**Kick-off: six-axis collaborative robot arm**

Our customers supply equipment to machine builders, who fit it into assembly cells where people work beside the machine. They need a green six-axis arm that can share that space without a fence, complete with a light assembly hand and camera. Green marks the machines in our range that people may approach.

**What it must do**
- Carry 7 kg, tool included, with its centre up to 120 mm beyond the tool flange.
- Reach 911 mm from the base's turning axis to the wrist centre, and turn at least 300° about that axis.
- Bring the tool to 1 m/s in 0.2 s.
- Stop when any part of the arm presses on a person with 150 N.
- With the hand fitted, pick and place small parts of up to 0.5 kg.

**What it must fit**
- It stands upright on the builder's stand, on four M12 anchors at 252.5 x 191 mm. Its footing may cover 330 x 260 mm; connectors may overhang.
- The tool flange follows ISO 9409-1-31.5-4-M5.
- Builders need switched compressed air at 5 bar, and electrical connections for tools, close to the wrist.
- Amplifiers and the stop circuit are in our existing cabinet. The arm runs on 200 V and may draw 500 W on average.
- Complete with footing and hand, it weighs no more than 70 kg, so that two people with a lift table can install it.

**Where it works**
Indoors, next to machine tools, with coolant splash and wash-down. The arm must meet IP67; the hand works dry and is exempt.

**How we make it**
We plan 1,000 a year. The maker is a machine builder used to small series. Its gear hobs cut only involute teeth, and final assembly is by hand, with no special machinery.

# The design

## What the load asks of each joint

The worst pose is the arm stretched out level. From shoulder to wrist centre is 440 + √(420² + 35²) = 861 mm, and the load's centre lies 200 mm further. At J2, the shoulder, it weighs in with 7 x 9.81 x 1.061 = 73 N m. The links add an estimated 85, so J2 must hold about 158 N m. J3, the elbow, holds 43 from the load and about 20 from the links. J5, the wrist bend, sees 7 x 9.81 x 0.2 = 14 N m.

Reaching 1 m/s in 0.2 s adds an estimated 85 N m at J2 and 35 at J3. J1 carries no weight, but swings about 15 kg m² at 4.5 rad/s², which takes 68 N m.

## Feeling a touch anywhere

Torque sensors in all six joints would make each joint longer, and would miss a push whose line passes through the axes. A pressure-sensitive skin would have to cover every link and survive coolant. I put one force sensor under the base instead: a push from outside reaches it, wherever it lands.

The sensor is a 42CrMo4 wheel with four gauged spokes, each 12 x 16 mm. Stretched out at rest, the arm tips it with about 175 N m. Taken as hinged at the rim, two opposite spokes carry 175 / 0.112 = 1.56 kN, and bend at the hub with 1,560 x 27 / (12 x 16² / 6) = 82 MPa. Two boards read separate sets of gauges, so a fault on one board does not blind the arm. A 1 mm gap under the adapter, closed by soft foam, keeps the load on the spokes.

The housing and mounting plate are grey iron. They do not move, so their mass costs the motors nothing, and iron is stiffer than aluminium.

## Motors beside the joints

A motor in line with its reducer saves a belt. At J2 it does not fit: the barrel is 160 mm long, and an 84 mm motor behind the reducer would end 9.5 mm from the support bearing. The cables have to cross there. So every motor stands beside its reducer and drives it by a toothed belt.

| Axis | Motor | Belt, teeth | Reducer | Needed, N m | Rated / peak, N m |
|---|---|---|---|---|---|
| J1 | 400 W | 24 to 32 | 80:1 | 68 moving | 101 / 200 |
| J2 | 600 W | 24 to 30 | 120:1 | 158, 243 moving | 178 / 353 |
| J3 | 400 W | 24 to 24 | 100:1 | 63, 98 moving | 87 / 157 |
| J4 | 100 W | 26 to 40 | 50:1 | 14 | 17 / 44 |
| J5 | 100 W | 26 to 26 | 80:1 | 14 | 17 / 43 |
| J6 | 100 W | 26 to 26 | 80:1 | by offset | 10 / 30 |

J2's motor could give 1.9 x 1.25 x 120 x 0.75 = 214 N m, so its reducer sets the limit. The reducers are strain wave units with crossed roller bearings; J1's bears 450 N m of tilt. Reducers and motors are bought as built-in units, because housed ones would make the links thicker. Each motor has a spring brake, which holds the arm at rest without motor current.

## Two drives through a short wrist

A J6 motor in line with the flange would push the load out by its 76 mm length. J5 would then need 7 x 9.81 x 0.276 = 19 N m, more than its 17. Both wrist motors therefore lie across the forearm, with one belt under each long side cover. J6's belt turns a cross shaft on the J5 axis and a pair of mitre gears. At peak these carry only 30 / 80 / 0.75 = 0.5 N m, or 74 N on teeth 3.5 mm wide. That bends their roots with about 90 MPa; hardened steel bears over 200, so module 0.8 is enough. The price is that J6 turns when J5 does, and the controller must correct it.

## Stopping at the end of travel

J1 to J3 have steel pegs that run in grooves and meet TPU buffers 1° past the travel. At J2, peak drive and the weight of arm, load and hand together press with (353 + 167) / 0.056 = 9.3 kN. The peg acts about 7 mm outside the middle of the support bearing, so a little more, up to 9.8 kN, returns through that bearing. A 6910, good for 11.7 kN at rest, carries it. J3's stop takes 5.3 kN; its thin-section bearing sees 5.6 and bears 6.1, a thin margin on estimated weights. Neither sum includes a blow at full speed. That force must be worked out before release; if it exceeds a rating, the joint needs a stronger bearing or a softer buffer, which at J3 also takes a deeper fork.

The support sleeves go in last. They float in their cheeks, find the axis in the bearing and are then clamped, so the two sides of the joint are not forced against each other.

## Castings, covers and turned parts

The base and the five links are A356 sand castings with general walls of 5 to 6 mm and 1.5° of draft. Most have rooms that are wider than the windows into them. Sand cores can form that; a die's steel cores could not be drawn, and a cutter could not reach it from solid. Bearing and reducer seats are machined afterwards, both seats of J2 and of J3 in one line.

PC-ABS mouldings close the sides. Steel sleeves round their screws take the clamping force and squeeze a 2 mm sponge gasket to 1.35 mm. One long forearm cover serves both sides, so one mould makes both. Thin flat plates are laser cut. The pulleys are turned and their teeth profile milled, since our hobs cannot cut a belt profile.

## Cables and air through the joints

Wires and two 3 mm hoses rise through J1, cross J2 and J3 inside the sleeves, and pass J4 in a tube. Free lengths of 420, 265 and 480 mm keep the twist at J1, J3 and J4 to 405, 515 and 396° a metre. There are two harnesses, finished on the bench, which meet under the elbow cap in four unlike plugs and two hose unions. The forearm carries three tool sockets and seven M5 air ports, six of them switched by valves. The camera's cable runs outside, where it can be changed without opening the arm, but it can snag; its loops must be tried through all travels and tied closer where they catch.

## Building and servicing it

The sensor is built and closed as one unit. Base and turret follow, then the upper arm is lowered between the turret's cheeks and centred by a sliding ring. The forearm, with its wrist, joins the elbow on the bench, and the elbow slides into the fork. Harnesses, covers and hand come last.

Motors slide on slotted plates to tension their belts. J1 and J3 are greased for life; the other reducers and the mitre gears have plugged grease ways. After a full-speed blow on a stop, its buffer and peg are renewed, for which the joint must come apart, and at J2 and J3 the support bearing is checked and its sleeve clamped afresh.

## Check against the brief

- **7 kg, 120 mm beyond the flange:** met as estimated. J2 is closest, with 158 of 178 N m. The links' 85 must be reckoned again from the tally below; above 105, they must get lighter or J2's reducer larger.
- **Reach 911 mm:** met, 50 + 861 mm.
- **300° about the base:** met, 340°.
- **1 m/s in 0.2 s:** met by the torque estimates; to be tested.
- **Stop at 150 N:** to be tested for a push from outside. Missed for a hand squeezed between two of the arm's own links, such as forearm and upper arm: that force closes inside the arm and never reaches the base. Before the arm is released for work beside people, a guard must keep hands out of the elbow's fork, which is too narrow for them in every pose. The controller gets safety-rated limits on the joint angles, so that outside the fork the forearm and the hand stay at least 120 mm from the upper arm, turret and base, the room that a person's arm needs. Limits cannot open the gaps beside J2 and J5. Stretched out level, as the reach demands, the upper arm lies about 117 - 59 = 58 mm above the turret's front edge; with the tool square to the forearm, the hand's adapter is 80 - 46 = 34 mm from it. Both places need guards as well. Still to be worked out are the guards' forms, of which the elbow's must follow J3 through its 273° without making a new nip, and the angles that go with them. The model has none of these guards.
- **Parts of 0.5 kg:** met by the sum for dry parts 2 to 18 mm wide, which is what the fingers can close on; to be tested on the builder's parts. With 35 N on each finger and friction of 0.15, bare fingers would hold 10.5 N against 0.5 x (9.8 + 5) = 7.4 N. That is 1.4 times the load, and a friction grip should hold twice, which takes a friction of at least 2 x 7.4 / 70 = 0.21. So each fingertip has a 1 mm pad of nitrile rubber. At an assumed 0.5 for dry rubber, the pads hold 70 x 0.5 = 35 N, 4.7 times the load.
- **Anchors and footing:** met, four M12 at 252.5 x 191 mm in a plate of 296.5 x 235 mm.
- **Tool flange:** met, four M5 on a 31.5 mm circle, 40 mm outside, 20 mm recess, 5 mm pin hole.
- **Air and tool connections near the wrist:** met, 120 to 218 mm behind its centre, measured along the forearm; flow at 5 bar to be tested.
- **200 V:** met. **500 W average:** to be measured.
- **70 kg:** met on paper. The budget is 57 kg, a tally of the pieces comes nearer 61; to be weighed.
- **IP67:** to be tested.
- **Green:** met on the links and their covers; the base is grey, the pedestal grey and nickel plated.
- **1,000 a year:** the processes suit it; not costed.
- **Assembly by hand:** planned with hand tools and a simple press for pins, seals and bearings; to be tried on the first arm.

Weak spots: the fingertips lie 294 mm from the wrist centre, so a full 7 kg needs a shorter and stronger tool than this hand. Friction under the J2 sleeve, 11 x 5.8 x 0.15 = 9.6 kN, may not quite hold the 9.8 kN of peak drive and weight, and a blow at full speed is harder still; the sleeve can then slip within its 0.3 mm of float. This stays open: its flange needs stronger screws or a friction shim. On a hard stop the elbow may go an estimated 2.5° past its travel, and the forearm meets the fork at 2.8°. The overrun at full speed has yet to be worked out; if they touch, the fork must be cut deeper, as stiffer buffers would load J3's bearing more. J4 to J6 have no hard stops, so the controller's limits must keep J4 from overtwisting its cables and J5 and J6 from straining the hand's leads, and there are many different screws.

design.py (build123d, millimetres) builds the pieces and their assembly, and ends with product, the parts list, where each made piece names the folder of its shop programs. Its other words: bodies: what moves as one, the first standing still; joins: how the copies of a body hold; joints: a tree, each at 0 in the pose drawn; couples: gears, screws, belts and cables; order: each copy with the way it comes from, and how far; show: about six seconds of the product at work; stands: false if it is held, hung or bolted down; mounted: what a wall, door or bench holds; yearly: how many are made in a year; spec: the ratings, loads, sizes and flows of such a product; drives: what moves each axis; tools: tool points with their payload; harnesses: wires and cables with their ends, holds and runs, cut to length; tolerances: datums, sizes and fits that matter, by piece. Part 1 of 5:

FILE: design.py
"""Six-axis collaborative arm, 7 kg at 911 mm, on its force sensor, with an assembly hand."""
import math
from functools import cache
from typing import Callable, NamedTuple

from build123d import *


FRONT, REAR, LEFT, RIGHT, UP, DOWN = (1, 0, 0), (-1, 0, 0), (0, 1, 0), (0, -1, 0), (0, 0, 1), (0, 0, -1)
STANDING, HANGING = (Align.CENTER, Align.CENTER, Align.MIN), (Align.CENTER, Align.CENTER, Align.MAX)

# ---------------------------------------------------------------- standards and fits
PITCH = {3: 0.5, 4: 0.7, 5: 0.8, 6: 1.0, 8: 1.25, 10: 1.5, 12: 1.75}  # ISO 261 coarse
CLEARANCE = {3: 3.4, 4: 4.5, 5: 5.5, 6: 6.6, 8: 9, 10: 11, 12: 14}  # ISO 273
HEAD = {3: 5.5, 4: 7, 5: 8.5, 6: 10, 8: 13, 10: 16}  # ISO 4762
HEX_KEY = {3: 2.5, 4: 3, 5: 4, 6: 5, 8: 6, 10: 8}
DRILL_POINT = 140
SLIP, PRESS, JOURNAL = 0.04, 0.06, 0.008  # off a pilot, onto a pressed ring, at a bearing ring
DOWEL_FIT = 0.01  # m6
PIN_GRIP = 0.02  # off a through hole, where only the fit keeps a pin in
PIN_FLOAT = 0.25  # each way along the radial slots in a reducer's output: its pilot centres, and the pins only drive
LEAD_IN = 0.5
DRAFT = 1.5
WALL = 5  # castings
BLEND = 3  # where a cast link's forms meet
COVER_WALL = 2.8  # mouldings
GASKET, GASKET_GAP = 1.0, 0.8  # solid rubber under the metal plates
SPONGE, COVER_GAP = 2.0, 1.35  # self-adhesive closed-cell EPDM under the mouldings
LIMITER = {3: (3.2, 4.5), 4: (4.3, 6)}  # steel sleeve round each cover screw, bore and outside: it takes the clamping force and sets the gap
COVER_GRIP, LIMITER_WALL = 4, 2  # its length, and the plastic round it
FACE_CORD, FACE_GLAND = 1, (1.4, 0.75)  # O-ring between two faces; width and depth of its groove
RADIAL_CORD, RADIAL_GLAND = 1.5, (2, 1.25)  # O-ring round a spigot
FOOT_DOWEL, HAND_DOWEL = (6, 16), (3, 8)  # half of each stands in either piece
DOWEL_FLOAT = 1  # each way along the slot that takes the second of a pair
TICK, TICK_DEPTH, ZERO_TICK, SIDE_TICK = 1, 1, 5, 2.5  # engraved mastering marks: width, depth, lengths
SCALE_PITCH, VERNIER_PITCH, MARK_ANGLE = 2.5, 2.2, 60
# All screws take thread locker, which also seals the threads that run through a wall; the covers' come with a dry one that is harmless to the plastic.
# The faces under the base, the sensor's lid, the shoulder cap, the end ring, the sleeves and the stop pegs take a liquid gasket. Neither is drawn


class Bolts(NamedTuple):
    """A screwed joint. Each place lies on the tapped face, z toward the head."""
    places: tuple
    size: int
    length: int
    grip: float


class Cut(NamedTuple):
    """A row of a hole table. Each place lies at the mouth, z outward. A pocket is d by width, with round corners;
    a groove runs through its angle on a circle of diameter d; a tick or slot is d long between the centres of its ends."""
    name: str
    kind: str  # tap, drill, ream, seat (flat drill), bore, fit (H7 with a lead-in), undercut, pocket, groove, tick, slot (finished to a dowel)
    places: tuple
    d: float
    depth: float
    pitch: float = 0
    width: float = 0
    corner: float = 0
    angle: float = 0


class Cover(NamedTuple):
    """A moulding that is cut from a link's skin. form(wall) is that skin, or the room one wall inside it."""
    seam: Location
    form: Callable
    bolts: Bolts
    shut: tuple = ()  # screw pockets that don't open to the edge


class Reducer(NamedTuple):
    """A strain wave unit. Its flange stands on z = 0 and its output looks up."""
    size: int
    ratio: int
    flange: tuple  # diameter, thickness
    flange_screws: tuple  # circle, count, size
    body: tuple  # diameter, below the flange, top
    output: tuple  # diameter, face
    output_screws: tuple
    recess: tuple  # in the output: diameter, depth
    shaft: float
    bore: float = 0
    input_screws: tuple = ()  # in the shaft's end, on the output side
    stub: float = 0  # shaft behind the housing
    pins: tuple = ()  # dowel slots in the output: circle, angles, width, depth
    race: tuple = ()  # crossed rollers that run behind the output flange: circle, width
    flange_ring: float = 0  # bores of the O-rings under the flange and on the output
    output_ring: float = 0


class Servo(NamedTuple):
    """An AC servo motor. Its flange face is z = 0 and its shaft looks up."""
    frame: float
    flange: float
    stator: float
    rotor: float  # diameter
    brake: tuple  # diameter, length
    encoder: tuple
    pilot: float
    screws: tuple  # circle, size
    shaft: tuple  # diameter, length
    plate: float  # thickness of its slotted plate


class Toothing(NamedTuple):
    """An HTD belt profile."""
    pitch: float
    width: float
    cord: float  # pitch line above the pulley's tips
    back: float
    gap: float  # diameter of a groove's floor
    depth: float
    tip: float  # radius between flank and land


class Stop(NamedTuple):
    """A hard stop: a steel peg runs in a groove, and meets a buffer just past either end of the travel."""
    radius: float
    angle: float
    peg: float
    depth: float
    buffer: float  # length
    cores: tuple = ()  # holes that give a thick buffer room to yield: from its face
    cradle: float = 0  # how deep the peg lies in the face of a thin buffer


def facing(point, out, x_dir=None):
    return Plane(point, x_dir or (LEFT if abs(out[0]) > 0.5 else FRONT), out).location


def above(place, height):
    return place * Pos(0, 0, height)


def over(place):
    return place * Rot(180, 0, 0)


def spots(place, points):
    return tuple(place * Pos(*point) for point in points)


def corners(place, x, y):
    return spots(place, [(x, y), (-x, y), (-x, -y), (x, -y)])


def circle_of(place, diameter, count, start=0):
    return tuple(place * Rot(0, 0, start + 360 * k / count) * Pos(diameter / 2, 0) for k in range(count))


def on_side(seam, points):
    """Places on a side face, from x and z of the link and the angle toward the nearest edge."""
    plane, places = Plane(seam), []
    for x, z, angle in points:
        y = plane.origin.Y - (z - plane.origin.Z) * plane.z_dir.Z / plane.z_dir.Y
        places.append(facing((x, y, z), tuple(plane.z_dir)) * Rot(0, 0, angle if plane.z_dir.Y < 0 else -angle))
    return tuple(places)


def tapped(name, bolts, more=0):
    pitch = PITCH[bolts.size]
    return Cut(name, "tap", bolts.places, bolts.size, math.ceil(bolts.length - bolts.grip + 2 * pitch) + more, pitch)


def passing(name, bolts):
    return Cut(name, "drill", tuple(above(place, bolts.grip) for place in bolts.places), CLEARANCE[bolts.size], bolts.grip + 0.5)


def sunk(name, bolts, depth, room=1.0):
    return Cut(name, "seat", tuple(above(place, bolts.grip + depth) for place in bolts.places), HEAD[bolts.size] + room, depth)


def dowel_holes(name, places, dowel, through=0):
    return Cut(name, "ream", tuple(places), dowel[0], through + 1 if through else dowel[1] / 2 + 0.5)


def dowel_slots(name, places, firsts, dowel):
    """The first dowel of a pair locates; the second only clocks, in a slot that points at the first"""
    pointing = (Plane(place.position, first.position - place.position, Plane(place).z_dir).location for place, first in zip(places, firsts))
    return dowel_holes(name, pointing, dowel)._replace(kind="slot", d=2 * DOWEL_FLOAT, width=dowel[0])


def hole_and_slot(places, dowel):
    """For two dowels that stand in the other piece."""
    first, second = places
    return [dowel_holes("dowel hole", [first], dowel), dowel_slots("dowel slot", [second], [first], dowel)]


def spot_faced(name, places, d, depth):
    return Cut(name, "seat", tuple(above(place, depth) for place in places), d, depth)


def on_rim(centre, radius, angle=0):
    """A place on a rim that is round about y, at an angle above the front; its x runs along the joint."""
    return Pos(*centre) * Rot(0, -angle, 0) * facing((radius, 0, 0), FRONT)


def zero_mark(axis, place, pitch=0, rise=0.5):
    """A tick along the place's x; with a pitch, it is the middle of a scale of five."""
    mouth = above(place, rise)
    zero = Cut(f"{axis} zero mark", "tick", (mouth,), ZERO_TICK, rise + TICK_DEPTH, width=TICK)
    return [zero, *[zero._replace(name=f"{axis} scale", places=spots(mouth, [(0, k * pitch) for k in (-2, -1, 1, 2)]), d=SIDE_TICK)] * bool(pitch)]


def pitch_radius(toothing, teeth):
    return teeth * toothing.pitch / math.tau


# ---------------------------------------------------------------- axes
J2_HEIGHT, J2_OFFSET, UPPER_ARM, J4_OFFSET, FOREARM_LENGTH, FLANGE_REACH = 457, 50, 440, 35, 420, 80
TURRET_Z = 300
J2_RISE = J2_HEIGHT - TURRET_Z
POSE = {"J1": 25, "J2": 38, "J3": 18, "J4": 0, "J5": 34, "J6": 25}
TRAVEL = {"J1": (-170, 170), "J2": (-64, 102), "J3": (-205, 68), "J4": (-190, 190), "J5": (-120, 120), "J6": (-360, 360)}
# Drive and weight together press a peg on its buffer with 2.5, 9.3 and 5.3 kN; the buffers spread that to 26, 54 and 60 MPa on the castings.
# Those of J3 are thin, so that they hold the forearm before it meets the floor of the fork
STOPS = {"J1": Stop(81.5, 180, 8, 11, 6), "J2": Stop(56, -80, 14, 12, 24, (7.5, 15.5)), "J3": Stop(41.5, -140, 10, 8.5, 5, cradle=2.5)}
STOP_PLAY, OVERRUN, BUFFER_DRAFT, BUFFER_CORE = 0.5, 1, 0.5, 3.5
PEG_CHEEK, PEG_FLANGE, PEG_SCREWS = 10.5, (38, 7), [(0, 14), (0, -14)]  # the wall that a flanged peg passes; its flange: long, thick


def stop_place(axis, face):
    return face * Rot(0, 0, STOPS[axis].angle) * Pos(STOPS[axis].radius, 0)


def stop_sweep(axis):
    """Middle of a stop's groove, and the angle from there to either buffer's face."""
    stop, (low, high) = STOPS[axis], TRAVEL[axis]
    return stop.angle + (low + high) / 2, (high - low) / 2 + OVERRUN + math.degrees(math.asin((stop.peg / 2 - stop.cradle) / stop.radius))


def buffer_angle(stop):
    """From a buffer's face to the centre of its round back."""
    return math.degrees((stop.buffer - stop.peg / 2 - STOP_PLAY) / stop.radius)


def stop_groove(axis, face):
    stop, (middle, half) = STOPS[axis], stop_sweep(axis)
    return Cut(f"{axis} stop groove", "groove", (face * Rot(0, 0, middle),), 2 * stop.radius, stop.depth, width=stop.peg + 2 * STOP_PLAY, angle=2 * (half + buffer_angle(stop)))


def peg_bolts(place):
    return Bolts(spots(place, PEG_SCREWS), 5, 16, PEG_FLANGE[1])


# ---------------------------------------------------------------- drives
# Reducers and motors are built-in units to the maker's drawings, as are the lip seals and the valve manifold: the links are too slim for housed ones.
# A reducer holds the gear set of its size and a thin crossed roller bearing; a motor gives about 0.04 N m for each cm3 of its rotor
J1_REDUCER = Reducer(32, 80, (130, 12), (118, 16, 4), (110, 15.5, 28), (100, 33), (66, 12, 5), (47, 2.5), 42, 29, (35.5, 6, 3), flange_ring=125)  # its flange is hardened and ground for the seal
J2_REDUCER = Reducer(32, 120, (126, 10), (115, 16, 4), (104, 28, 13), (82, 20), (62, 12, 5), (50, 4), 14, stub=13, pins=(68, (0, 180), 6, 8), output_ring=76)
J3_REDUCER = Reducer(25, 100, (85, 29), (79, 18, 3), (72, 0, 39), (66, 47), (53, 12, 5), (44, 3), 22, 0, (14, 3, 4), race=(58, 9), output_ring=61)  # its flange is the drum of the circular spline
J3_HUB_BOSS = (32, 3)  # for the input shaft's rear bearing
J4_REDUCER = Reducer(17, 50, (84, 7), (74, 8, 3), (64, 3, 39), (54, 42), (45, 8, 4), (37, 2.5), 32, 19, (25.5, 3, 3), flange_ring=66)
J5_REDUCER = Reducer(17, 80, (68, 5), (61, 16, 3), (54, 0, 23), (44, 26), (28, 5, 4), (16, 1.5), 8, stub=10, pins=(30, (0, 144), 3, 4))
J5_GLAND_Z = 7.5  # O-ring round its body, in the cheek
J6_REDUCER = Reducer(14, 80, (63, 5), (57, 8, 3), (50, 20, 11.5), (38, 12), (13, 6, 3), (22, 1.5), 6, stub=29, pins=(30, (90, 270), 3, 4))
GREASE_WAY = 4.2  # to J2, J4, J5, J6 and the mitre gears; J1 and J3 are closed units, greased for life
SERVO_600 = Servo(76, 7, 44, 48, (66, 24), (44, 16), 60, (90, 5), (14, 22), 5)
SERVO_400 = Servo(60, 7, 58, 31, (56, 26), (44, 16), 50, (70, 5), (14, 22), 5)
SERVO_100 = Servo(40, 5, 42, 20, (38, 22), (28, 12), 30, (46, 3), (8, 14), 3)
SOCKET_RISE, SOCKET_SPREAD = 3, 6.5  # the two sockets on a motor's cap
HEADERS = {"Micro-Fit 2x3": (10.2, 7.2, 6), "JST GH 8": (11.5, 4.5, 3), "JST GH 7": (10.3, 4.5, 3), "JST GH 4": (6.5, 4.5, 3), "JST PH 4": (10.1, 4.8, 4.5), "JST PH 2": (6.1, 4.8, 4.5)}  # their hollows
KEYS = {14: (5, 9.3), 8: (3, 5.4)}  # as on servo shafts: width, and the hub's keyway from the axis
HTD_5, HTD_3 = Toothing(5, 9, 0.57, 1.7, 3.2, 2.16, 0.48), Toothing(3, 6, 0.38, 1.2, 1.9, 1.28, 0.3)  # ISO 13050 H5M and H3M
FLANK_FLARE = 6  # the grooves are profile milled, as the shop hobs only involutes
PULLEY_RIM = 1.5
LARGE_TEETH, SMALL_TEETH = 24, 26
BELTS = {  # profile, teeth at the reducer and at the motor, centre distance, teeth of the belt
    "J1": (HTD_5, 32, LARGE_TEETH, 49.6, 48), "J2": (HTD_5, 30, LARGE_TEETH, 142.4, 84), "J3": (HTD_5, LARGE_TEETH, LARGE_TEETH, 177.5, 95),
    "J4": (HTD_3, 40, SMALL_TEETH, 47.5, 65), "J5": (HTD_3, SMALL_TEETH, SMALL_TEETH, 100.5, 93), "J6": (HTD_3, SMALL_TEETH, SMALL_TEETH, 180, 146)}
CENTRES = {axis: belt[3] for axis, belt in BELTS.items()}
HUB_PULLEYS = {"J1": (J1_REDUCER, 20.5, 30), "J3": (J3_REDUCER, 23, 35), "J4": (J4_REDUCER, 17, 25)}  # belt from the shaft's end, screw length
SHAFT_SETBACK = 0.5  # input shaft behind the output face
SUPPORT_BEARING, J2_BEARING = (50, 65, 7), (50, 72, 12)  # 6810 at J3 and J5, 6910 at J2
SEAL_ROOM, RING_ROOM = 7, 6  # before and behind the bearing, in a bore that runs through
SNAP_RINGS, SNAP_GROOVE = {SUPPORT_BEARING: (61.6, 66.2, 1.5), J2_BEARING: (68.6, 73.2, 1.5)}, 1.6  # SB 65 and SB 72
SHAFT_BEARING = (8, 16, 5)  # 688-2RS, with C4 clearance, as both rings are pressed
SEALS = {"J1": (130, 150, 8), "J2": (82, 127, 5), "J3": (66, 87, 6), "J4": (64, 86, 7), "J5": (54, 68, 6), "J6": (40, 48, 4),
         "Support": (50, 65, 5), "J2 support": (50, 72, 5), "Trunnion": (50, 58, 4), "Cross shaft": (8, 14, 4)}
MITRE_TEETH, MITRE_MODULE, MITRE_HUB, MITRE_BACK, MITRE_FLAT = 20, 0.8, 12, 17, 2.5
MITRE_SCREW = facing((MITRE_FLAT + 3, 0, 12.5), FRONT)
MITRE_COLLAR = (9, 2.5)  # on the J6 input shaft; it sets the gear's mounting distance
SLEEVE_BORE, SLEEVE_LENGTH, SLEEVE_FLANGE, SLEEVE_CIRCLE = 42, 31, (70, 4), 60
SLEEVE_TURN = {"J2": -105, "J3": -45}  # where the cables leave it, and one screw of twelve is left out
# At J2 and J3 the inner link's two seats are line bored. The sleeve goes in last, floats in its cheek and finds the axis in the bearing;
# then its screws clamp it. Each stop's peg stands beside the bearing, so bearing and screws take the stop's whole force
SLEEVE_WAY = SUPPORT_BEARING[0] + 0.6
RING_PLAY, J3_RING_FLANGE = 0.5, (65, 2)
TUBE_COLLAR = 3
J1_TUBE, J4_TUBE = (27, 24, 48, 83), (18, 15.5, 38, 74)  # outside, bore, collar, length
CABLE_POST, POST_LENGTH = 35, 70
HOSE = (3, 2)  # thin, so that it bears the joints' twist


def flange_bolts(reducer, place, length):
    """Screws through a reducer's flange into what it stands on."""
    circle, count, size = reducer.flange_screws
    return Bolts(circle_of(place, circle, count, 180 / count), size, length, reducer.flange[1])


def output_bolts(reducer, place, length, grip):
    circle, count, size = reducer.output_screws
    face = reducer.output[1] - (reducer.recess[1] if circle < reducer.recess[0] else 0)
    return Bolts(circle_of(above(place, face), circle, count, 180 / count), size, length, grip)


def output_pins(reducer, place):
    circle, angles, *_ = reducer.pins
    return tuple(above(place, reducer.output[1]) * Rot(0, 0, angle) * Pos(circle / 2, 0) for angle in angles)


def grease_port(name, place, depth):
    return [spot_faced(f"{name} plug seat", [place], 9, 3), Cut(f"{name} grease port", "tap", (place,), 5, 6, PITCH[5]), Cut(f"{name} grease way", "drill", (place,), GREASE_WAY, depth)]


def sleeve_bolts(place):
    return Bolts(circle_of(place, SLEEVE_CIRCLE, 12)[1:], 5, 12, SLEEVE_FLANGE[1])


def support_seat(place, size):
    seat = SEAL_ROOM + size[2]
    return [Cut("support bearing seat", "fit", (place,), size[1], seat + RING_ROOM), Cut("snap ring groove", "undercut", (above(place, -seat),), SNAP_RINGS[size][1], SNAP_GROOVE)]


# Motor plates: x runs along the belt, toward the reducer
PLATE_EARS = {SERVO_600: [(53, 28), (-46, 21), (-46, -21)], SERVO_400: [(22, 37), (22, -37), (-6, 37), (-6, -37)], SERVO_100: [(0, 28), (0, -28)]}
J4_EARS = [(12, 28), (-12, 28)]  # both on the side away from the J3 reducer
PLATE_POSTS = [(43.5, 33), (-46, 33)]
PLATE_SLIDE, EAR_WIDTH = 2, 10
# The J2 plate leaves both spans of its belt open to eye and gauge; an eccentric in a cross slot draws it tight.
J2_PLATE = [(38, -38), (38, 20), (61, 20), (61, 38), (-54, 38), (-54, 15), (-61, 15), (-61, -15), (-54, -15), (-54, -38)]
ECCENTRIC, ECCENTRIC_HEAD, ECCENTRIC_THROW, ECCENTRIC_AT = (14, 5.2), (16, 5), 3, (-50, 0)

# ---------------------------------------------------------------- pedestal
PLATE_SIZE, PLATE_X, PLATE_EDGE = (296.5, 235, 30), -30.75, 22
PLATE_TOP = Pos(0, 0, PLATE_SIZE[2])
PLATE_RELIEF, RELIEF_PITCH = (74, 82, 17), (82, 90)  # six hollows between ribs
ANCHORS = corners(Pos(PLATE_X, 0, PLATE_SIZE[2]), PLATE_SIZE[0] / 2 - PLATE_EDGE, PLATE_SIZE[1] / 2 - PLATE_EDGE)
ANCHOR_BOLT, ANCHOR_HEAD, ANCHOR_WASHER = 12, (18, 7.5), (13, 24, 2.5)  # ISO 4017 and 7089; their ends in the stand are not drawn
HOUSING_FLANGE, HOUSING_WIDTH, HOUSING_CORNER, HOUSING_TOP = (174, 22), 158, 31, 109
HOUSING_ROOM, BOARD_ROOM, LEDGE_Z = 116, 138, 69  # under the wheel, and under the ledge that carries the boards
HOUSING_BOLTS = Bolts(corners(PLATE_TOP, 73, 73), 10, 35, HOUSING_FLANGE[1] - 1.5)
WHEEL_Z, WHEEL_D, WHEEL_RIM, WHEEL_THICK, WHEEL_HUB, WHEEL_PILOT, SPOKE = 86, 144, 112, 16, 58, 20, 12
WHEEL_BOLTS = Bolts(circle_of(Location(), 130, 8, 22.5), 6, 25, WHEEL_THICK)
GAUGE, GAUGE_RADIUS, SPOKE_ROOT = (5, 10, 0.6), 34.5, 4.5  # at the spokes' inner ends, where torque about J1 bends them
SENSOR_SEAL, SEAL_GROOVE = (146, 153, 3), (4.5, 1)  # soft foam in a groove under the adapter, squeezed by a third
ADAPTER_Z, FOOT_Z, FOOT, FOOT_THICK, FOOT_CORNER, FOOT_HOLES = 110, 127, 190, 16, 18, 155
ADAPTER_BOLTS = Bolts(circle_of(Pos(0, 0, ADAPTER_Z), 40, 6), 8, 20, 8)
FOOT_BOLTS = Bolts(corners(Pos(0, 0, FOOT_Z), FOOT_HOLES / 2, FOOT_HOLES / 2), 10, 30, FOOT_THICK - 1.5)
EDGE_BOLTS = Bolts(spots(facing((FOOT / 2, 0, (ADAPTER_Z + FOOT_Z) / 2), FRONT), [(-60, 0), (60, 0)]), 8, 12, 0)
BOARD, BOARD_HOLES, BOARD_SPACER = (76, 38, 1.6), (33.5, 14.5), 8
CARRIER_SEAT, CARRIER, CARRIER_EAR = over(Pos(0, 0, LEDGE_Z)), (76, 78, 3), 10
CARRIER_BOLTS = Bolts(circle_of(Location(), 124, 4, 45), 3, 8, CARRIER[2])
BOARDS = spots(above(CARRIER_SEAT, CARRIER[2] + BOARD_SPACER), [(0, -20), (0, 20)])
BOARD_SCREWS = tuple(hole for board in BOARDS for hole in corners(board, *BOARD_HOLES))
SENSOR_LID, SENSOR_LID_RECESS = (156, 1.5), 5.5  # closes the sensor, which is calibrated as a unit
SENSOR_LID_SEAT, SENSOR_LID_BOLTS = over(above(PLATE_TOP, SENSOR_LID_RECESS)), Bolts(circle_of(Location(), 148, 6, 15), 3, 8, SENSOR_LID[1])
# Dowels clock each face from the plate to the base; the four in the hub carry J1's torque
PLATE_DOWELS, RIM_DOWELS = spots(PLATE_TOP, [(76, -55), (-55, 76)]), circle_of(Pos(0, 0, WHEEL_Z), 130, 2, 90)
HUB_DOWELS = tuple(Rot(0, 0, angle) * Pos(22, 0, ADAPTER_Z) for angle in (30, 150, 210, 330))
FOOT_DOWELS = spots(Pos(0, 0, FOOT_Z), [(60, -82), (-60, 82)])
WHEEL_POSITION, HUB_POSITION, RIM_POSITION = 0.01, 0.015, 0.02  # the wheel must not shift, so all its dowels stand in round holes, held to these zones
SENSOR_SOCKET = facing((-77, -20, 68), REAR)
PLATE_CUTS = [Cut("anchor holes", "drill", ANCHORS, CLEARANCE[ANCHOR_BOLT], PLATE_SIZE[2] + 1), tapped("housing threads", HOUSING_BOLTS, 16), dowel_holes("dowel holes", PLATE_DOWELS, FOOT_DOWEL)]
CARRIER_CUTS = [Cut("board spacer threads", "tap", tuple(CARRIER_SEAT.inverse() * above(place, -BOARD_SPACER) for place in BOARD_SCREWS), 3, CARRIER[2] + 1.5, PITCH[3])]
HOUSING_CUTS = [Cut("wheel seat", "fit", (Pos(0, 0, HOUSING_TOP),), WHEEL_D, HOUSING_TOP - WHEEL_Z),
                tapped("wheel threads", WHEEL_BOLTS._replace(places=tuple(above(place, WHEEL_Z) for place in WHEEL_BOLTS.places))),
                sunk("bolt seats", HOUSING_BOLTS, 2, 2), passing("bolt holes", HOUSING_BOLTS), dowel_holes("dowel holes", RIM_DOWELS, FOOT_DOWEL), *hole_and_slot(map(over, PLATE_DOWELS), FOOT_DOWEL),
                Cut("lid recess", "bore", (over(PLATE_TOP),), SENSOR_LID[0] + 1, SENSOR_LID_RECESS), Cut("ledge", "bore", (above(CARRIER_SEAT, 3.5),), BOARD_ROOM - 2, 3.5),
                *[tapped(f"{name} threads", bolts._replace(places=tuple(seat * place for place in bolts.places)))
                  for name, seat, bolts in (("lid", SENSOR_LID_SEAT, SENSOR_LID_BOLTS), ("carrier", CARRIER_SEAT, CARRIER_BOLTS))],
                spot_faced("socket seat", [SENSOR_SOCKET], 24, 3), Cut("socket thread", "tap", (SENSOR_SOCKET,), 16, 11, 1.5), Cut("wire way", "drill", (SENSOR_SOCKET,), 12, 30)]
WHEEL_CUTS = [passing("rim holes", WHEEL_BOLTS), tapped("hub threads", ADAPTER_BOLTS._replace(places=tuple(above(place, -WHEEL_Z) for place in ADAPTER_BOLTS.places))),
              dowel_holes("rim dowel holes", (above(place, WHEEL_THICK - WHEEL_Z) for place in RIM_DOWELS), FOOT_DOWEL, WHEEL_THICK),
              dowel_holes("hub dowel holes", (above(place, -WHEEL_Z) for place in HUB_DOWELS), FOOT_DOWEL)]
ADAPTER_CUTS = [sunk("hub screw seats", ADAPTER_BOLTS, FOOT_Z - ADAPTER_Z - ADAPTER_BOLTS.grip), passing("hub screw holes", ADAPTER_BOLTS),
                Cut("foot threads", "tap", FOOT_BOLTS.places, 10, 21, PITCH[10]), tapped("edge threads", EDGE_BOLTS),
                Cut("hub pilot", "fit", (facing((0, 0, ADAPTER_Z), DOWN),), WHEEL_PILOT, 4), dowel_holes("dowel holes", (*FOOT_DOWELS, *map(over, HUB_DOWELS)), FOOT_DOWEL),
                Cut("seal groove", "groove", circle_of(facing((0, 0, ADAPTER_Z), DOWN), 0, 2), sum(SENSOR_SEAL[:2]) / 2, SEAL_GROOVE[1], width=SEAL_GROOVE[0], angle=180)]

# ---------------------------------------------------------------- base
BASE_TOP, BASE_D = TURRET_Z - 1, (187, 176)
BOX_BACK, BOX_WIDTH, BOX_TOP = -110, 126, 284
BOX_FLOOR = FOOT_Z + 6  # closes the box where it overhangs the adapter
WING, WING_TOP = [(-93, -60), (-38, -86), (0, -60), (0, 60), (-38, 86), (-93, 60)], 272
BATTERY_FACE, BATTERY_PAD = facing((-10, 92, 212), LEFT), (90, 270, 145)  # wide, top, lower end of its face
BATTERY_LID = (80, 108, 21)
DECK = (256.5, 269)
J1_OUTPUT_Z = TURRET_Z - J1_REDUCER.output[1]
J1_MOTOR = facing((CENTRES["J1"], 0, 231), UP, REAR)
J1_OUTPUT_BOLTS = output_bolts(J1_REDUCER, facing((0, 0, TURRET_Z), DOWN), 16, 8)
J1_PLATE_BOLTS = Bolts(tuple(over(ear) for ear in spots(above(J1_MOTOR, SERVO_400.plate), PLATE_EARS[SERVO_400])), 4, 12, SERVO_400.plate)
BASE_POST = facing((-44, 36, 235), DOWN)
PANEL_FACE, PANEL, PANEL_WINDOW = facing((BOX_BACK, 0, 208), REAR, RIGHT), (108, 122, 4), (84, 90)
PANEL_SCREWS = [(y, z) for y in (-48, 48) for z in (-54, 0, 54)]
PANEL_BOLTS = Bolts(spots(PANEL_FACE, PANEL_SCREWS), 4, 10, PANEL[2] + GASKET_GAP)
MAIN_SOCKET_AT, MAIN_CUTOUT, MAIN_HOLES = (14, 0), (35, 65), (16, 41.5)  # size 10B bulkhead housing
MAIN_SOCKET, HOOD, GLAND_SPREAD, GLAND_LENGTH = (43, 93, 36), (43, 86, 74), 20, 16
LEVER_PIVOT, LEVER_PEG, LEVER_GRIP, LEVER_SHEET, PEG = (22, 10), (22, -16), (41, -4, 11), 0.8, 5  # y and z from the socket's face
AIR_INLETS, EARTH_AT, BOND_AT = [(-28, 28), (-28, 4)], (-28, -30), (-20, -17)
BASE_EARTH, EARTH_LUG = facing((-86, -30, 240), REAR), 0.8
LID_BOLTS = Bolts(tuple(place * Rot(0, 0, angle) for place, angle in zip(corners(BATTERY_FACE, 24, 47), (90, 90, -90, -90))), 4, 10, COVER_GRIP)
HOLDER, CELL, CELL_PITCH = (64, 57, 14), (14.5, 50.5), 15.2  # four AA cells, IEC 60086
HOLDER_BOLTS = Bolts(spots(BATTERY_FACE, [(8, 33), (-8, -33)]), 3, 8, 2)
BATTERY_WIRE_WAY = BATTERY_FACE * Pos(-6, 42)
CONDUIT, CLAMP_RING = 16.5, (0, -19, 9.7)
CLAMP_BOLT, CLAMP_SPACER = Bolts((Location(),), 8, 10, 1.5), 6
BASE_CLAMP = facing((-100, -37, BOX_TOP - 1.5), UP, RIGHT)
BOX_THREADS = {8: [(-82, 51), (-82, -51)], 5: [(-93, 41)]}  # for the user's equipment


def earth_bolt(place, length=8):
    return Bolts((place,), 4, length, EARTH_LUG)


def clamp_seat(place):
    return [Cut("clamp seat", "pocket", (place * Pos(0, -9, 4),), 18, 4, width=38, corner=4.5), tapped("clamp thread", CLAMP_BOLT._replace(places=(place,)))]


BASE_CUTS = [
    Cut("seal seat", "fit", (Pos(0, 0, BASE_TOP),), SEALS["J1"][1], SEALS["J1"][2] + 1), Cut("output pilot", "fit", (Pos(0, 0, DECK[1]),), J1_REDUCER.output[0], DECK[1] - J1_OUTPUT_Z),
    Cut("pulley way", "bore", (Pos(0, 0, J1_OUTPUT_Z),), J1_REDUCER.recess[0], 12), sunk("foot bolt seats", FOOT_BOLTS, 2, 2),
    Cut("foot holes", "drill", tuple(over(place) for place in FOOT_BOLTS.places), CLEARANCE[10], FOOT_THICK),
    Cut("deck face", "bore", (facing((0, 0, J1_OUTPUT_Z - J1_OUTPUT_BOLTS.grip - 3), DOWN),), 76, 3),
    Cut("output screw holes", "drill", tuple(over(place) for place in J1_OUTPUT_BOLTS.places), CLEARANCE[J1_OUTPUT_BOLTS.size], 11),
    spot_faced("motor bosses", [*J1_PLATE_BOLTS.places, BASE_POST], 16, 3), tapped("motor plate threads", J1_PLATE_BOLTS._replace(places=(*J1_PLATE_BOLTS.places, BASE_POST))),
    Cut("panel window", "pocket", (PANEL_FACE,), PANEL_WINDOW[0], 12, width=PANEL_WINDOW[1], corner=11), tapped("panel threads", PANEL_BOLTS),
    spot_faced("earth seat", [BASE_EARTH], 16, 3), tapped("earth thread", earth_bolt(BASE_EARTH)),
    tapped("lid threads", LID_BOLTS), tapped("holder threads", HOLDER_BOLTS, 3), Cut("battery wire way", "drill", (BATTERY_WIRE_WAY,), 10, 14),
    *clamp_seat(BASE_CLAMP), *[Cut("equipment threads", "tap", spots(Pos(0, 0, BOX_TOP), points), size, 10, PITCH[size]) for size, points in BOX_THREADS.items()],
    *hole_and_slot(map(over, FOOT_DOWELS), FOOT_DOWEL), stop_groove("J1", Pos(0, 0, BASE_TOP)), *zero_mark("J1", facing((0, BASE_D[1] / 2, BASE_TOP - 2), LEFT, UP))]

# ---------------------------------------------------------------- skins
# Rows: station, back, front, right, left, right corner (across, sideways), left corner (across, sideways), lean of the section.
TURRET_ROWS = (
    (0, -88, 88, -88, 88, 86, 86, 86, 86, 0),
    (22, -87, 88, -99, 95, 82, 96, 82, 92, 0),
    (42, -80, 88, -108, 104, 72, 104, 76, 100, 0),
    (62, -67, 86, -114, 111, 56, 96, 64, 100, 2),
    (84, -51, 86, -114, 115, 34, 54, 42, 64, 7),
    (112, -35, 101, -114, 116, 26, 35, 25, 36, 14),
    (J2_RISE, -20, 120, -114, 116, 24, 33, 21, 33, 17))
ARM_ROWS = (
    (0, -64, 60, -74, 70, 26, 32, 34, 40, 0),
    (50, -70, 50, -75, 69, 28, 34, 40, 44, 0),
    (100, -71, 42, -76, 67, 30, 36, 42, 44, 0),
    (150, -71, 38, -77, 66, 30, 36, 42, 44, 0),
    (188, -71, 36, -80, 69, 30, 36, 42, 44, 0),
    (210, -71, 36, -87, 82, 36, 40, 46, 46, 0),
    (232, -71, 37, -101, 103, 42, 46, 44, 50, 0),
    (258, -71, 39, -111, 114, 32, 40, 32, 40, 0),
    (294, -70, 41, -112, 115, 23, 28, 23, 30, 2),
    (360, -62, 45, -112, 115, 21, 26, 21, 26, 5),
    (UPPER_ARM, -54, 54, -112, 115, 21, 26, 21, 26, 6))
J4_GAP_X = 91
ELBOW_ROWS = (  # along the forearm: station, bottom, top, and so on
    (-73, -4, 20, -51, 51, 5, 6, 5, 6, 0),
    (-70, -28, 37, -55, 55, 6, 6, 6, 6, 0),
    (-62, -44, 55, -58, 58, 7, 7, 7, 7, 0),
    (-46, -49, 75, -60, 60, 7, 7, 7, 7, 0),
    (-31, -52, 88, -60, 60, 7, 7, 7, 7, 0),
    (0, -55, 89, -60, 60, 7, 7, 7, 7, 0),
    (22, -51, 89, -60, 60, 7, 7, 7, 7, 0),
    (44, -36, 89, -60, 60, 7, 7, 7, 7, 0),
    (64, -17, 88, -57, 57, 8, 8, 8, 8, 0),
    (J4_GAP_X, -15, 87, -50, 50, 9, 9, 9, 9, 0))
FOREARM_BACK = J4_GAP_X + 1 - FOREARM_LENGTH
FOREARM_ROWS = ((FOREARM_BACK, -51, 51, -50, 50, 7, 9, 7, 9, 0), (0, -46, 46, -50, 50, 7, 9, 7, 9, 0))
ALONG_X = facing((0, 0, 0), FRONT, UP)

# ---------------------------------------------------------------- turret: origin on J1, in its lower face
BARREL, BARREL_END = 138, 80
CHEEK_GAP, PAD_GAP = 1.5, 0.5  # from an inner link's end to the cast cheek, and to its machined pad
SADDLE = [(-120, 6), (-78, 34), (-22, 84), (52, 84), (78, 64), (102, 6)]  # floor between the cheeks
LUGS, LUG_D, LUG_END = [(40, 22), (-34, 23)], 17, 100
EYEBOLT_COLLAR, EYEBOLT_THREAD = 20, 14  # DIN 580 M8
TURRET_CLAMP = facing((LUGS[0][0], LUG_END, LUGS[0][1]), LEFT) * Rot(0, 0, -8)
TURRET_SEAM_Y = -92
TURRET_SEAM = facing((0, TURRET_SEAM_Y, 0), RIGHT)
TURRET_COVER_BOLTS = Bolts(on_side(TURRET_SEAM, [(23, 210, 117), (105, 180, 23), (-34, 90, 165), (61, 70, -25), (0, 24, -90)]), 4, 12, COVER_GRIP)
TURRET_WINDOW = (10, 57, 56, 40)  # x, z, long, high
TURRET_FLOOR = 7
J1_SEAT = facing((0, 0, 0), DOWN)
J1_STOP, STOP_PIN, STOP_PIN_SEAT = stop_place("J1", J1_SEAT), (STOPS["J1"].peg, 30), 19
J1_FLANGE_BOLTS = flange_bolts(J1_REDUCER, J1_SEAT, 20)
J1_TUBE_SEAT = above(J1_SEAT, -J1_REDUCER.body[1] - 0.5)
J2_SEAT_Y = BARREL_END + PAD_GAP - J2_REDUCER.output[1]
J2_OUTPUT = facing((J2_OFFSET, J2_SEAT_Y, J2_RISE), LEFT) * Rot(0, 0, 15)
J2_OUTPUT_BOLTS = output_bolts(J2_REDUCER, J2_OUTPUT, 30, 22.5)
J2_SLEEVE = facing((J2_OFFSET, TURRET_SEAM_Y, J2_RISE), RIGHT)
J2_STOP, J2_SLEEVE_PLACE = stop_place("J2", J2_SLEEVE), J2_SLEEVE * Rot(0, 0, SLEEVE_TURN["J2"])
J2_DOWELS, PULL_DOWEL = output_pins(J2_REDUCER, J2_OUTPUT), (J2_REDUCER.pins[2], 32)
CAP_D, CAP_THICK, CAP_CIRCLE, CAP_PLUG = 88, 7, 75, (0, -28)
CAP_HOLLOW = (64, 1.5)  # leads the grease from the plug into the centring ring
CAP_SEAT = facing((J2_OFFSET, TURRET_ROWS[-1][4] - CAP_THICK, J2_RISE), LEFT)
LEFT_CHEEK = CAP_SEAT.position.Y - BARREL_END - PAD_GAP
CAP_BOLTS = Bolts(circle_of(Location(), CAP_CIRCLE, 4, 45), 4, 10, 2.8)
TURRET_MOUNT, TURRET_EARTH = on_side(TURRET_SEAM, [(14, 98, -22), (-4, 108, 0)])
SADDLE_SLOPE = math.degrees(math.atan2(SADDLE[2][1] - SADDLE[1][1], SADDLE[2][0] - SADDLE[1][0]))
SADDLE_PLUG, SADDLE_PLUG_D = Pos(SADDLE[1][0], 0, SADDLE[1][1]) * Rot(0, -SADDLE_SLOPE, 0) * Pos(12, 0, -1.5), (38, 22)
TURRET_CUTS = [
    Cut("J1 reducer seat", "fit", (J1_SEAT,), J1_REDUCER.body[0], J1_REDUCER.body[1] + 0.5), tapped("J1 reducer threads", J1_FLANGE_BOLTS),
    Cut("tube seat", "fit", (J1_TUBE_SEAT,), J1_TUBE[2], TUBE_COLLAR), Cut("cable way", "bore", (above(J1_TUBE_SEAT, -TUBE_COLLAR),), J1_TUBE[0] + 1, 6),
    Cut("cap recess", "bore", (above(CAP_SEAT, CAP_THICK + 1),), CAP_D + 1, CAP_THICK + 1), Cut("centring bore", "fit", (CAP_SEAT,), J2_REDUCER.recess[0], 31),
    sunk("output screw seats", J2_OUTPUT_BOLTS, 6), passing("output screw holes", J2_OUTPUT_BOLTS),
    tapped("cap threads", CAP_BOLTS._replace(places=tuple(CAP_SEAT * place for place in CAP_BOLTS.places))),
    Cut("left lug threads", "tap", tuple(facing((x, LUG_END, z), LEFT) for x, z in LUGS), 8, EYEBOLT_THREAD, PITCH[8]),
    Cut("right lug threads", "tap", tuple(facing((x, TURRET_SEAM_Y, z), RIGHT) for x, z in LUGS), 8, EYEBOLT_THREAD, PITCH[8]),
    Cut("sleeve way", "bore", (J2_SLEEVE,), SLEEVE_WAY, 11), tapped("sleeve threads", sleeve_bolts(J2_SLEEVE_PLACE), 3),
    tapped("cover threads", TURRET_COVER_BOLTS._replace(places=(*TURRET_COVER_BOLTS.places, TURRET_MOUNT, TURRET_EARTH))),
    Cut("plug seat", "pocket", (SADDLE_PLUG * Pos(-12, 0, 4),), SADDLE_PLUG_D[0] + 25, 4, width=SADDLE_PLUG_D[0] + 1, corner=SADDLE_PLUG_D[0] / 2),
    Cut("threading hole", "seat", (SADDLE_PLUG,), SADDLE_PLUG_D[1], 7),
    Cut("J1 stop pin hole", "ream", (J1_STOP,), STOP_PIN[0], STOP_PIN_SEAT), Cut("J2 peg hole", "ream", (J2_STOP,), STOPS["J2"].peg, PEG_CHEEK + 1), tapped("J2 peg threads", peg_bolts(J2_STOP), 2),
    Cut("J2 dowel holes", "ream", tuple(above(place, LEFT_CHEEK) for place in J2_DOWELS), PULL_DOWEL[0], LEFT_CHEEK + 3),
    *zero_mark("J1", facing((0, TURRET_ROWS[0][4], 2), LEFT, UP), rise=2), *zero_mark("J2", on_rim((J2_OFFSET, BARREL_END + 5, J2_RISE), 67.8), VERNIER_PITCH)]
CAP_CUTS = [sunk("screw seats", CAP_BOLTS, CAP_THICK - CAP_BOLTS.grip, 3), passing("screw holes", CAP_BOLTS), Cut("plug thread", "tap", (Pos(*CAP_PLUG, CAP_THICK),), 5, 9, PITCH[5]),
            Cut("grease hollow", "bore", (over(Location()),), *CAP_HOLLOW)]

# ---------------------------------------------------------------- upper arm: origin on J2, z toward J3
ELBOW_END = 68
FORK = ((-80, 283, 8, 8), (4, 316, 34, 32), (22, 280, 30, 26), (60, 178, 14, 14))  # floor of the fork: x, z, and the gusset's width and height
CHEEK_RIBS, RIB_LEAN = ((-53, 412, 23, 11), (-57, 375, 56, 5.5), (46, 402, 16, 11), (43, 373, 46, 5.5)), 6  # pads and ribs on the left cheek's edges: x, z, long, wide
ARM_SEAM_TILT, ARM_SEAM_Y = 6, 84
ARM_RIGHT_SEAM, ARM_LEFT_SEAM = facing((0, -46, 0), RIGHT) * Rot(ARM_SEAM_TILT, 0, 0), facing((0, ARM_SEAM_Y, 0), LEFT)
ARM_RELIEF = (-27, 100)  # centre and radius of the arc in which the right cover ends
ARM_MIDDLE = -15
ARM_RIGHT_BOLTS = Bolts(on_side(ARM_RIGHT_SEAM, [(ARM_MIDDLE, 229, -90), (-60, 110, 180), (30, 118, 0), (-57, 205, 180), (23, 205, 0), (-61, 272, 180), (27, 272, 0),
                                                 (-42, 453, 165), (10, 483, 77), (44, 436, -5)]), 4, 12, COVER_GRIP)
ARM_LEFT_BOLTS = Bolts(on_side(ARM_LEFT_SEAM, [(ARM_MIDDLE, 221, -90), (-61, 271, 180), (31, 271, 0), (-44, 444, 175), (18, 480, 66), (44, 433, -8)]), 4, 12, COVER_GRIP)
ARM_DECK, ARM_LEFT_DECK = 8, 20
ARM_WINDOWS = ((81, 126, 142, 7, 16), (70, 50, 262, 14, 14))  # in the right face: wide, long, z, lower and upper corners
J2_SEAT = facing((0, J2_SEAT_Y, 0), LEFT)
J2_FLANGE_BOLTS = flange_bolts(J2_REDUCER, J2_SEAT, 20)
J2_SUPPORT = facing((0, -BARREL_END, 0), RIGHT)
J2_MOTOR = facing((ARM_MIDDLE, 14, math.sqrt(CENTRES["J2"] ** 2 - ARM_MIDDLE ** 2)), LEFT, DOWN)
J2_PLATE_BOLTS = Bolts(tuple(over(ear) for ear in spots(above(J2_MOTOR, SERVO_600.plate), PLATE_EARS[SERVO_600])), 5, 12, SERVO_600.plate)
J2_ECCENTRIC = Bolts((over(J2_MOTOR * Pos(*ECCENTRIC_AT, SERVO_600.plate)),), 5, 16, ECCENTRIC[1] + ECCENTRIC_HEAD[1])
J2_BOSSES = (*J2_PLATE_BOLTS.places, *J2_ECCENTRIC.places)
J3_MOTOR = facing((ARM_MIDDLE, 74, UPPER_ARM - math.sqrt(CENTRES["J3"] ** 2 - ARM_MIDDLE ** 2)), LEFT, UP)
J3_PLATE_BOLTS = Bolts(spots(J3_MOTOR, PLATE_EARS[SERVO_400]), 4, 12, SERVO_400.plate)
J3_SEAT_Y = ELBOW_END + PAD_GAP - J3_REDUCER.output[1]
J3_OUTPUT = facing((0, J3_SEAT_Y, UPPER_ARM), LEFT)
J3_OUTPUT_BOLTS = output_bolts(J3_REDUCER, J3_OUTPUT, 16, 10)
J3_WEB = J3_OUTPUT_BOLTS.grip - J3_RING_FLANGE[1]
J3_HUB = above(J3_OUTPUT, J3_REDUCER.output[1] + J3_WEB)
J3_SLEEVE = facing((0, -ELBOW_END - CHEEK_GAP - PEG_CHEEK, UPPER_ARM), RIGHT)
J3_STOP, J3_SLEEVE_PLACE = stop_place("J3", J3_SLEEVE), J3_SLEEVE * Rot(0, 0, SLEEVE_TURN["J3"])
ARM_MOUNT, ARM_EARTH = on_side(ARM_RIGHT_SEAM, [(-22, 302, -8), (-50, 332, 0)])

ARM_CUTS = [
    Cut("J2 seal seat", "fit", (facing((0, BARREL_END, 0), LEFT),), SEALS["J2"][1], BARREL_END - J2_SEAT_Y), Cut("J2 reducer seat", "fit", (J2_SEAT,), J2_REDUCER.body[0], 14),
    tapped("J2 reducer threads", J2_FLANGE_BOLTS, 4), *support_seat(J2_SUPPORT, J2_BEARING),
    spot_faced("J2 motor bosses", J2_BOSSES, 16, 3), tapped("J2 plate threads", J2_PLATE_BOLTS._replace(places=J2_BOSSES)),
    Cut("J3 motor way", "pocket", (above(J3_MOTOR, 10),), 66, ARM_LEFT_DECK + 1, width=64, corner=7),
    Cut("J3 plate channels", "pocket", spots(above(J3_MOTOR, 10), [(x, 0) for x, _ in PLATE_EARS[SERVO_400][::2]]), EAR_WIDTH + 3 * PLATE_SLIDE, 10, width=88, corner=4.5),
    tapped("J3 plate threads", J3_PLATE_BOLTS),
    Cut("J3 screw recess", "bore", (above(J3_HUB, 8),), J3_RING_FLANGE[0] + 1, 8), Cut("J3 centring bore", "fit", (J3_HUB,), J3_REDUCER.recess[0], J3_WEB + 2.5),
    passing("J3 output screw holes", J3_OUTPUT_BOLTS._replace(grip=J3_WEB)), tapped("left cover threads", ARM_LEFT_BOLTS),
    Cut("sleeve recess", "bore", (above(J3_SLEEVE, 20),), SLEEVE_FLANGE[0] + 2, 20), Cut("sleeve way", "bore", (J3_SLEEVE,), SLEEVE_WAY, 11),
    tapped("sleeve threads", sleeve_bolts(J3_SLEEVE_PLACE), 3), tapped("right cover threads", ARM_RIGHT_BOLTS._replace(places=(*ARM_RIGHT_BOLTS.places, ARM_MOUNT))),
    tapped("earth thread", earth_bolt(ARM_EARTH), 5), stop_groove("J2", J2_SUPPORT), Cut("J3 peg seat", "pocket", (J3_STOP * Pos(-4, 0, 13),), STOPS["J3"].peg + 11, 13, width=PEG_FLANGE[0] + 3, corner=3.5),
    Cut("J3 peg hole", "ream", (J3_STOP,), STOPS["J3"].peg, PEG_CHEEK + 1), tapped("J3 peg threads", peg_bolts(J3_STOP), 2),
    *zero_mark("J2", on_rim((0, BARREL_END - 3.5, 0), BARREL / 2 - 0.4), SCALE_PITCH), *zero_mark("J3", on_rim((0, ELBOW_END + 5, UPPER_ARM), 52, MARK_ANGLE), VERNIER_PITCH)]
J3_RING_CUTS = [passing("screw holes", output_bolts(J3_REDUCER, Pos(0, 0, -J3_REDUCER.output[1]), 0, J3_RING_FLANGE[1]))]

# ---------------------------------------------------------------- elbow: origin on J3, x along the forearm
ELBOW_SEAM_TILT = 11
ELBOW_SEAM = Pos(-47.5, 0, 0) * Rot(0, ELBOW_SEAM_TILT, 0) * facing((0, 0, 0), REAR, RIGHT)
ELBOW_BOSS = ((56, -2, 17, 65), (ELBOW_END, -1, 7, 54))  # on the left side: y, x, z, radius
ELBOW_HUB, ELBOW_NOSE = 45, facing((55, 52, 10), LEFT)
ELBOW_CAP_BOLTS = Bolts(tuple(ELBOW_SEAM * Pos(side * u, v) * Rot(0, 0, 90 - side * angle) for u, v, angle in ((51, 79, 45), (50, -37, 135)) for side in (1, -1)), 4, 12, COVER_GRIP)
ELBOW_WINDOW = (106, 120, 21, 24)  # wide, high, middle, corner
BULKHEAD = 40.5
# The J3 reducer goes in through the cap's window; its drum is screwed to the inside of the left wall
J3_SEAT, J3_WALL = facing((0, J3_SEAT_Y, 0), LEFT), 7
J3_WALL_FACE = above(J3_SEAT, J3_REDUCER.flange[1])
J3_FLANGE_BOLTS = flange_bolts(J3_REDUCER, J3_WALL_FACE, 14)._replace(grip=J3_WALL)
J3_SUPPORT = facing((0, -ELBOW_END, 0), RIGHT)
STOP_LUG = Cut("stop lug", "groove", (J3_SUPPORT * Rot(0, 0, stop_sweep("J3")[0] + 180),), 84, 14, width=16, angle=60)  # on the hub, round both buffers
J4_MOUTH = facing((J4_GAP_X, 0, J4_OFFSET), FRONT)
J4_OUTPUT = facing((J4_GAP_X + 1, 0, J4_OFFSET), REAR) * Rot(0, 0, -22.5)
J4_SEAL_DEPTH, J4_BODY_DEPTH = 18, 39
J4_OUTPUT_BOLTS = Bolts(output_bolts(J4_REDUCER, J4_OUTPUT, 0, 0).places[1:], J4_REDUCER.output_screws[2], 12, 6.5)  # none behind the J3 reducer
J4_MOTOR_Y = -6
J4_MOTOR = facing((24, J4_MOTOR_Y, J4_OFFSET - math.sqrt(CENTRES["J4"] ** 2 - J4_MOTOR_Y ** 2)), FRONT, UP)
J4_PLATE_BOLTS = Bolts(tuple(over(ear) for ear in spots(above(J4_MOTOR, SERVO_100.plate), J4_EARS)), 4, 10, SERVO_100.plate)
J4_STANDOFF = 10  # keeps the bosses out of the J3 boring bar's way
J4_BOSSES = tuple(above(place, -J4_STANDOFF) for place in J4_PLATE_BOLTS.places)
ELBOW_POSTS, ELBOW_EARTH = [facing((BULKHEAD + 1.5, y, z), REAR) for y, z in ((-32, 36), (40, 64))], facing((BULKHEAD - 6.5, -27, 62), REAR)
ELBOW_CLAMP, ELBOW_PLUG, EQUIPMENT_HOLES = facing((61, 0, 85.5), UP, LEFT), facing((46, 0, 87.5), UP), spots(Pos(80, 0, 87), [(0, 39), (0, -39)])
ELBOW_CUTS = [
    Cut("J3 seal seat", "fit", (facing((0, ELBOW_END, 0), LEFT),), SEALS["J3"][1], ELBOW_END - J3_WALL_FACE.position.Y - J3_WALL),
    Cut("J3 reducer seat", "fit", (above(J3_WALL_FACE, J3_WALL),), J3_REDUCER.body[0], J3_WALL + 3), Cut("J3 reducer face", "undercut", (J3_WALL_FACE,), J3_REDUCER.flange[0] + 2, 4),
    passing("J3 reducer screw holes", J3_FLANGE_BOLTS), *support_seat(J3_SUPPORT, SUPPORT_BEARING),
    Cut("J4 seal seat", "fit", (J4_MOUTH,), SEALS["J4"][1], J4_SEAL_DEPTH), Cut("J4 reducer room", "bore", (above(J4_MOUTH, -J4_SEAL_DEPTH),), J4_REDUCER.body[0] + 3, J4_BODY_DEPTH - J4_SEAL_DEPTH),
    Cut("J4 output pilot", "fit", (above(J4_MOUTH, -J4_BODY_DEPTH),), J4_REDUCER.output[0], 2), Cut("pulley way", "bore", (above(J4_MOUTH, -J4_BODY_DEPTH - 2),), J4_REDUCER.recess[0], 11),
    Cut("bulkhead face", "bore", (above(J4_OUTPUT, J4_REDUCER.output[1] + J4_OUTPUT_BOLTS.grip + 3.5),), 53, 3.5), passing("J4 output screw holes", J4_OUTPUT_BOLTS),
    spot_faced("motor bosses", J4_BOSSES, 16, 3), spot_faced("post and earth seats", [*ELBOW_POSTS, ELBOW_EARTH], 16, 3),
    tapped("bulkhead threads", J4_PLATE_BOLTS._replace(places=(*J4_BOSSES, *ELBOW_POSTS, ELBOW_EARTH))), tapped("cap threads", ELBOW_CAP_BOLTS),
    *clamp_seat(ELBOW_CLAMP), Cut("equipment threads", "tap", EQUIPMENT_HOLES, 4, 8, PITCH[4]),
    *grease_port("J4", ELBOW_PLUG, 22), Cut("J4 grease cross way", "drill", (J4_MOUTH * Pos(0, 30.5, -J4_BODY_DEPTH),), GREASE_WAY, 6),
    stop_groove("J3", J3_SUPPORT), *zero_mark("J3", facing((0, ELBOW_END, 0), LEFT) * Rot(0, 0, -MARK_ANGLE) * Pos(55.5, 0), SCALE_PITCH),
    *zero_mark("J4", facing((J4_GAP_X - 2, ELBOW_ROWS[-1][4], J4_OFFSET), LEFT), rise=2)]

# ---------------------------------------------------------------- forearm: origin in the wrist centre
FOREARM_SEAM_Y, FOREARM_SPLIT = 41, -243
FOREARM_LEFT, FOREARM_RIGHT = facing((0, FOREARM_SEAM_Y, 0), LEFT), facing((0, -FOREARM_SEAM_Y, 0), RIGHT)
FOREARM_PAD, PAD_DIMPLES = (-214, 34, 66, 56.5), [(-17, 22), (-17, -22)]  # on the long covers: from, to, high, face
WRIST_END, WRIST_RIGHT, WRIST_GAP, CHEEK_BOSS = 30, 26.5, 35.5, 83
FORK_BLOCK, FORK_NOTCH = [(-60, 14), (-60, -14), (-45, -12), (-45, 12)], (-52, 8, 14)  # behind the wrist; its notch: floor, middle, width
CHEEK_WEB, CHEEK_WEB_FACE = [(-60, 17), (-60, -17), (-28, -26), (-28, 26)], 33
WRIST_WINDOW = [(-98, 60), (-58, 22), (-58, -22), (-98, -60)]
LONG_COVER_SCREWS = [(-231, 42, 90), (-231, -42, -90), (-119, 41, 90), (-119, -41, -90), (0, 39.5, 90), (0, -39.5, -90), (39.5, 0, 0)]
FOREARM_LEFT_BOLTS, FOREARM_RIGHT_BOLTS = (Bolts(on_side(seam, LONG_COVER_SCREWS), 3, 8, COVER_GRIP) for seam in (FOREARM_LEFT, FOREARM_RIGHT))
SHORT_COVER_BOLTS = Bolts(on_side(FOREARM_RIGHT, [(-321, 43, 135), (-321, -43, -135), (-250, 42, 45), (-250, -42, -45)]), 3, 8, COVER_GRIP)
FOREARM_DECK, FOREARM_WINDOW, FOREARM_HATCH = 10, (-234, -76, 45), (-310, -256, 66)
MOTOR_RECESS = 4
J4_SEAT = facing((FOREARM_BACK, 0, 0), REAR)
J4_FLANGE_BOLTS = flange_bolts(J4_REDUCER, J4_SEAT, 12)
J4_TUBE_SEAT = above(J4_SEAT, -J4_REDUCER.body[1] - 0.5)
J5_MOTOR, J6_MOTOR = FOREARM_LEFT * Pos(-CENTRES["J5"], 0, -MOTOR_RECESS), FOREARM_RIGHT * Pos(-CENTRES["J6"], 0, -MOTOR_RECESS)
VALVES = FOREARM_LEFT * Pos(-217, 0, -MOTOR_RECESS)
J5_PLATE_BOLTS, J6_PLATE_BOLTS, VALVE_BOLTS = (Bolts(spots(place, PLATE_EARS[SERVO_100]), 4, 8, SERVO_100.plate) for place in (J5_MOTOR, J6_MOTOR, VALVES))
J5_SEAT = over(FOREARM_LEFT)
J5_FLANGE_BOLTS = flange_bolts(J5_REDUCER, above(FOREARM_LEFT, -J5_REDUCER.flange[1]), 8)._replace(grip=3.5)
J5_BEARING_DEPTH, J5_FLOAT = 7.8, 0.3  # the outer ring floats, so that the fork is not strained
TRUNNION_SEAL_SEAT = 4.2
TRUNNION_SEAL_FLOOR = above(FOREARM_RIGHT, -J5_BEARING_DEPTH - TRUNNION_SEAL_SEAT)
TOOL_PLATE_FACE, TOOL_PLATE, TOOL_PLATE_HOLES = facing((-134.5, 0, 46), UP), (56, 58, 4), (22.5, 23.5)
TOOL_PLATE_BOLTS = Bolts(corners(TOOL_PLATE_FACE, *TOOL_PLATE_HOLES), 4, 12, TOOL_PLATE[2] + GASKET_GAP)
TOOL_SOCKETS, SMALL_SOCKET, PLUG_TURN = [(-8, 12), (-8, -12)], (15, 11), -45
PORT_FACE, PORT_PANEL, PORT_TAG = Pos(-195, 10, 47.5), (60, 34), (-42, 14)  # the small square behind the panel: x, size
PORTS = spots(PORT_FACE, [(25 - 8 * k, 5 if k % 2 else -5) for k in range(7)])
PORT_CEILING, MANIFOLD_TOP, PORT_TUBE, PORT_TUBE_THREAD = 34, 32.5, (2, 4, 14), 5
# All plugs of the forearm meet in the bay between its two motors, which is open from both sides
FOREARM_MOUNT, FOREARM_EARTH = facing((-150, 0, -14), LEFT, DOWN), facing((-140, FOREARM_SEAM_Y - 2, -28), LEFT)
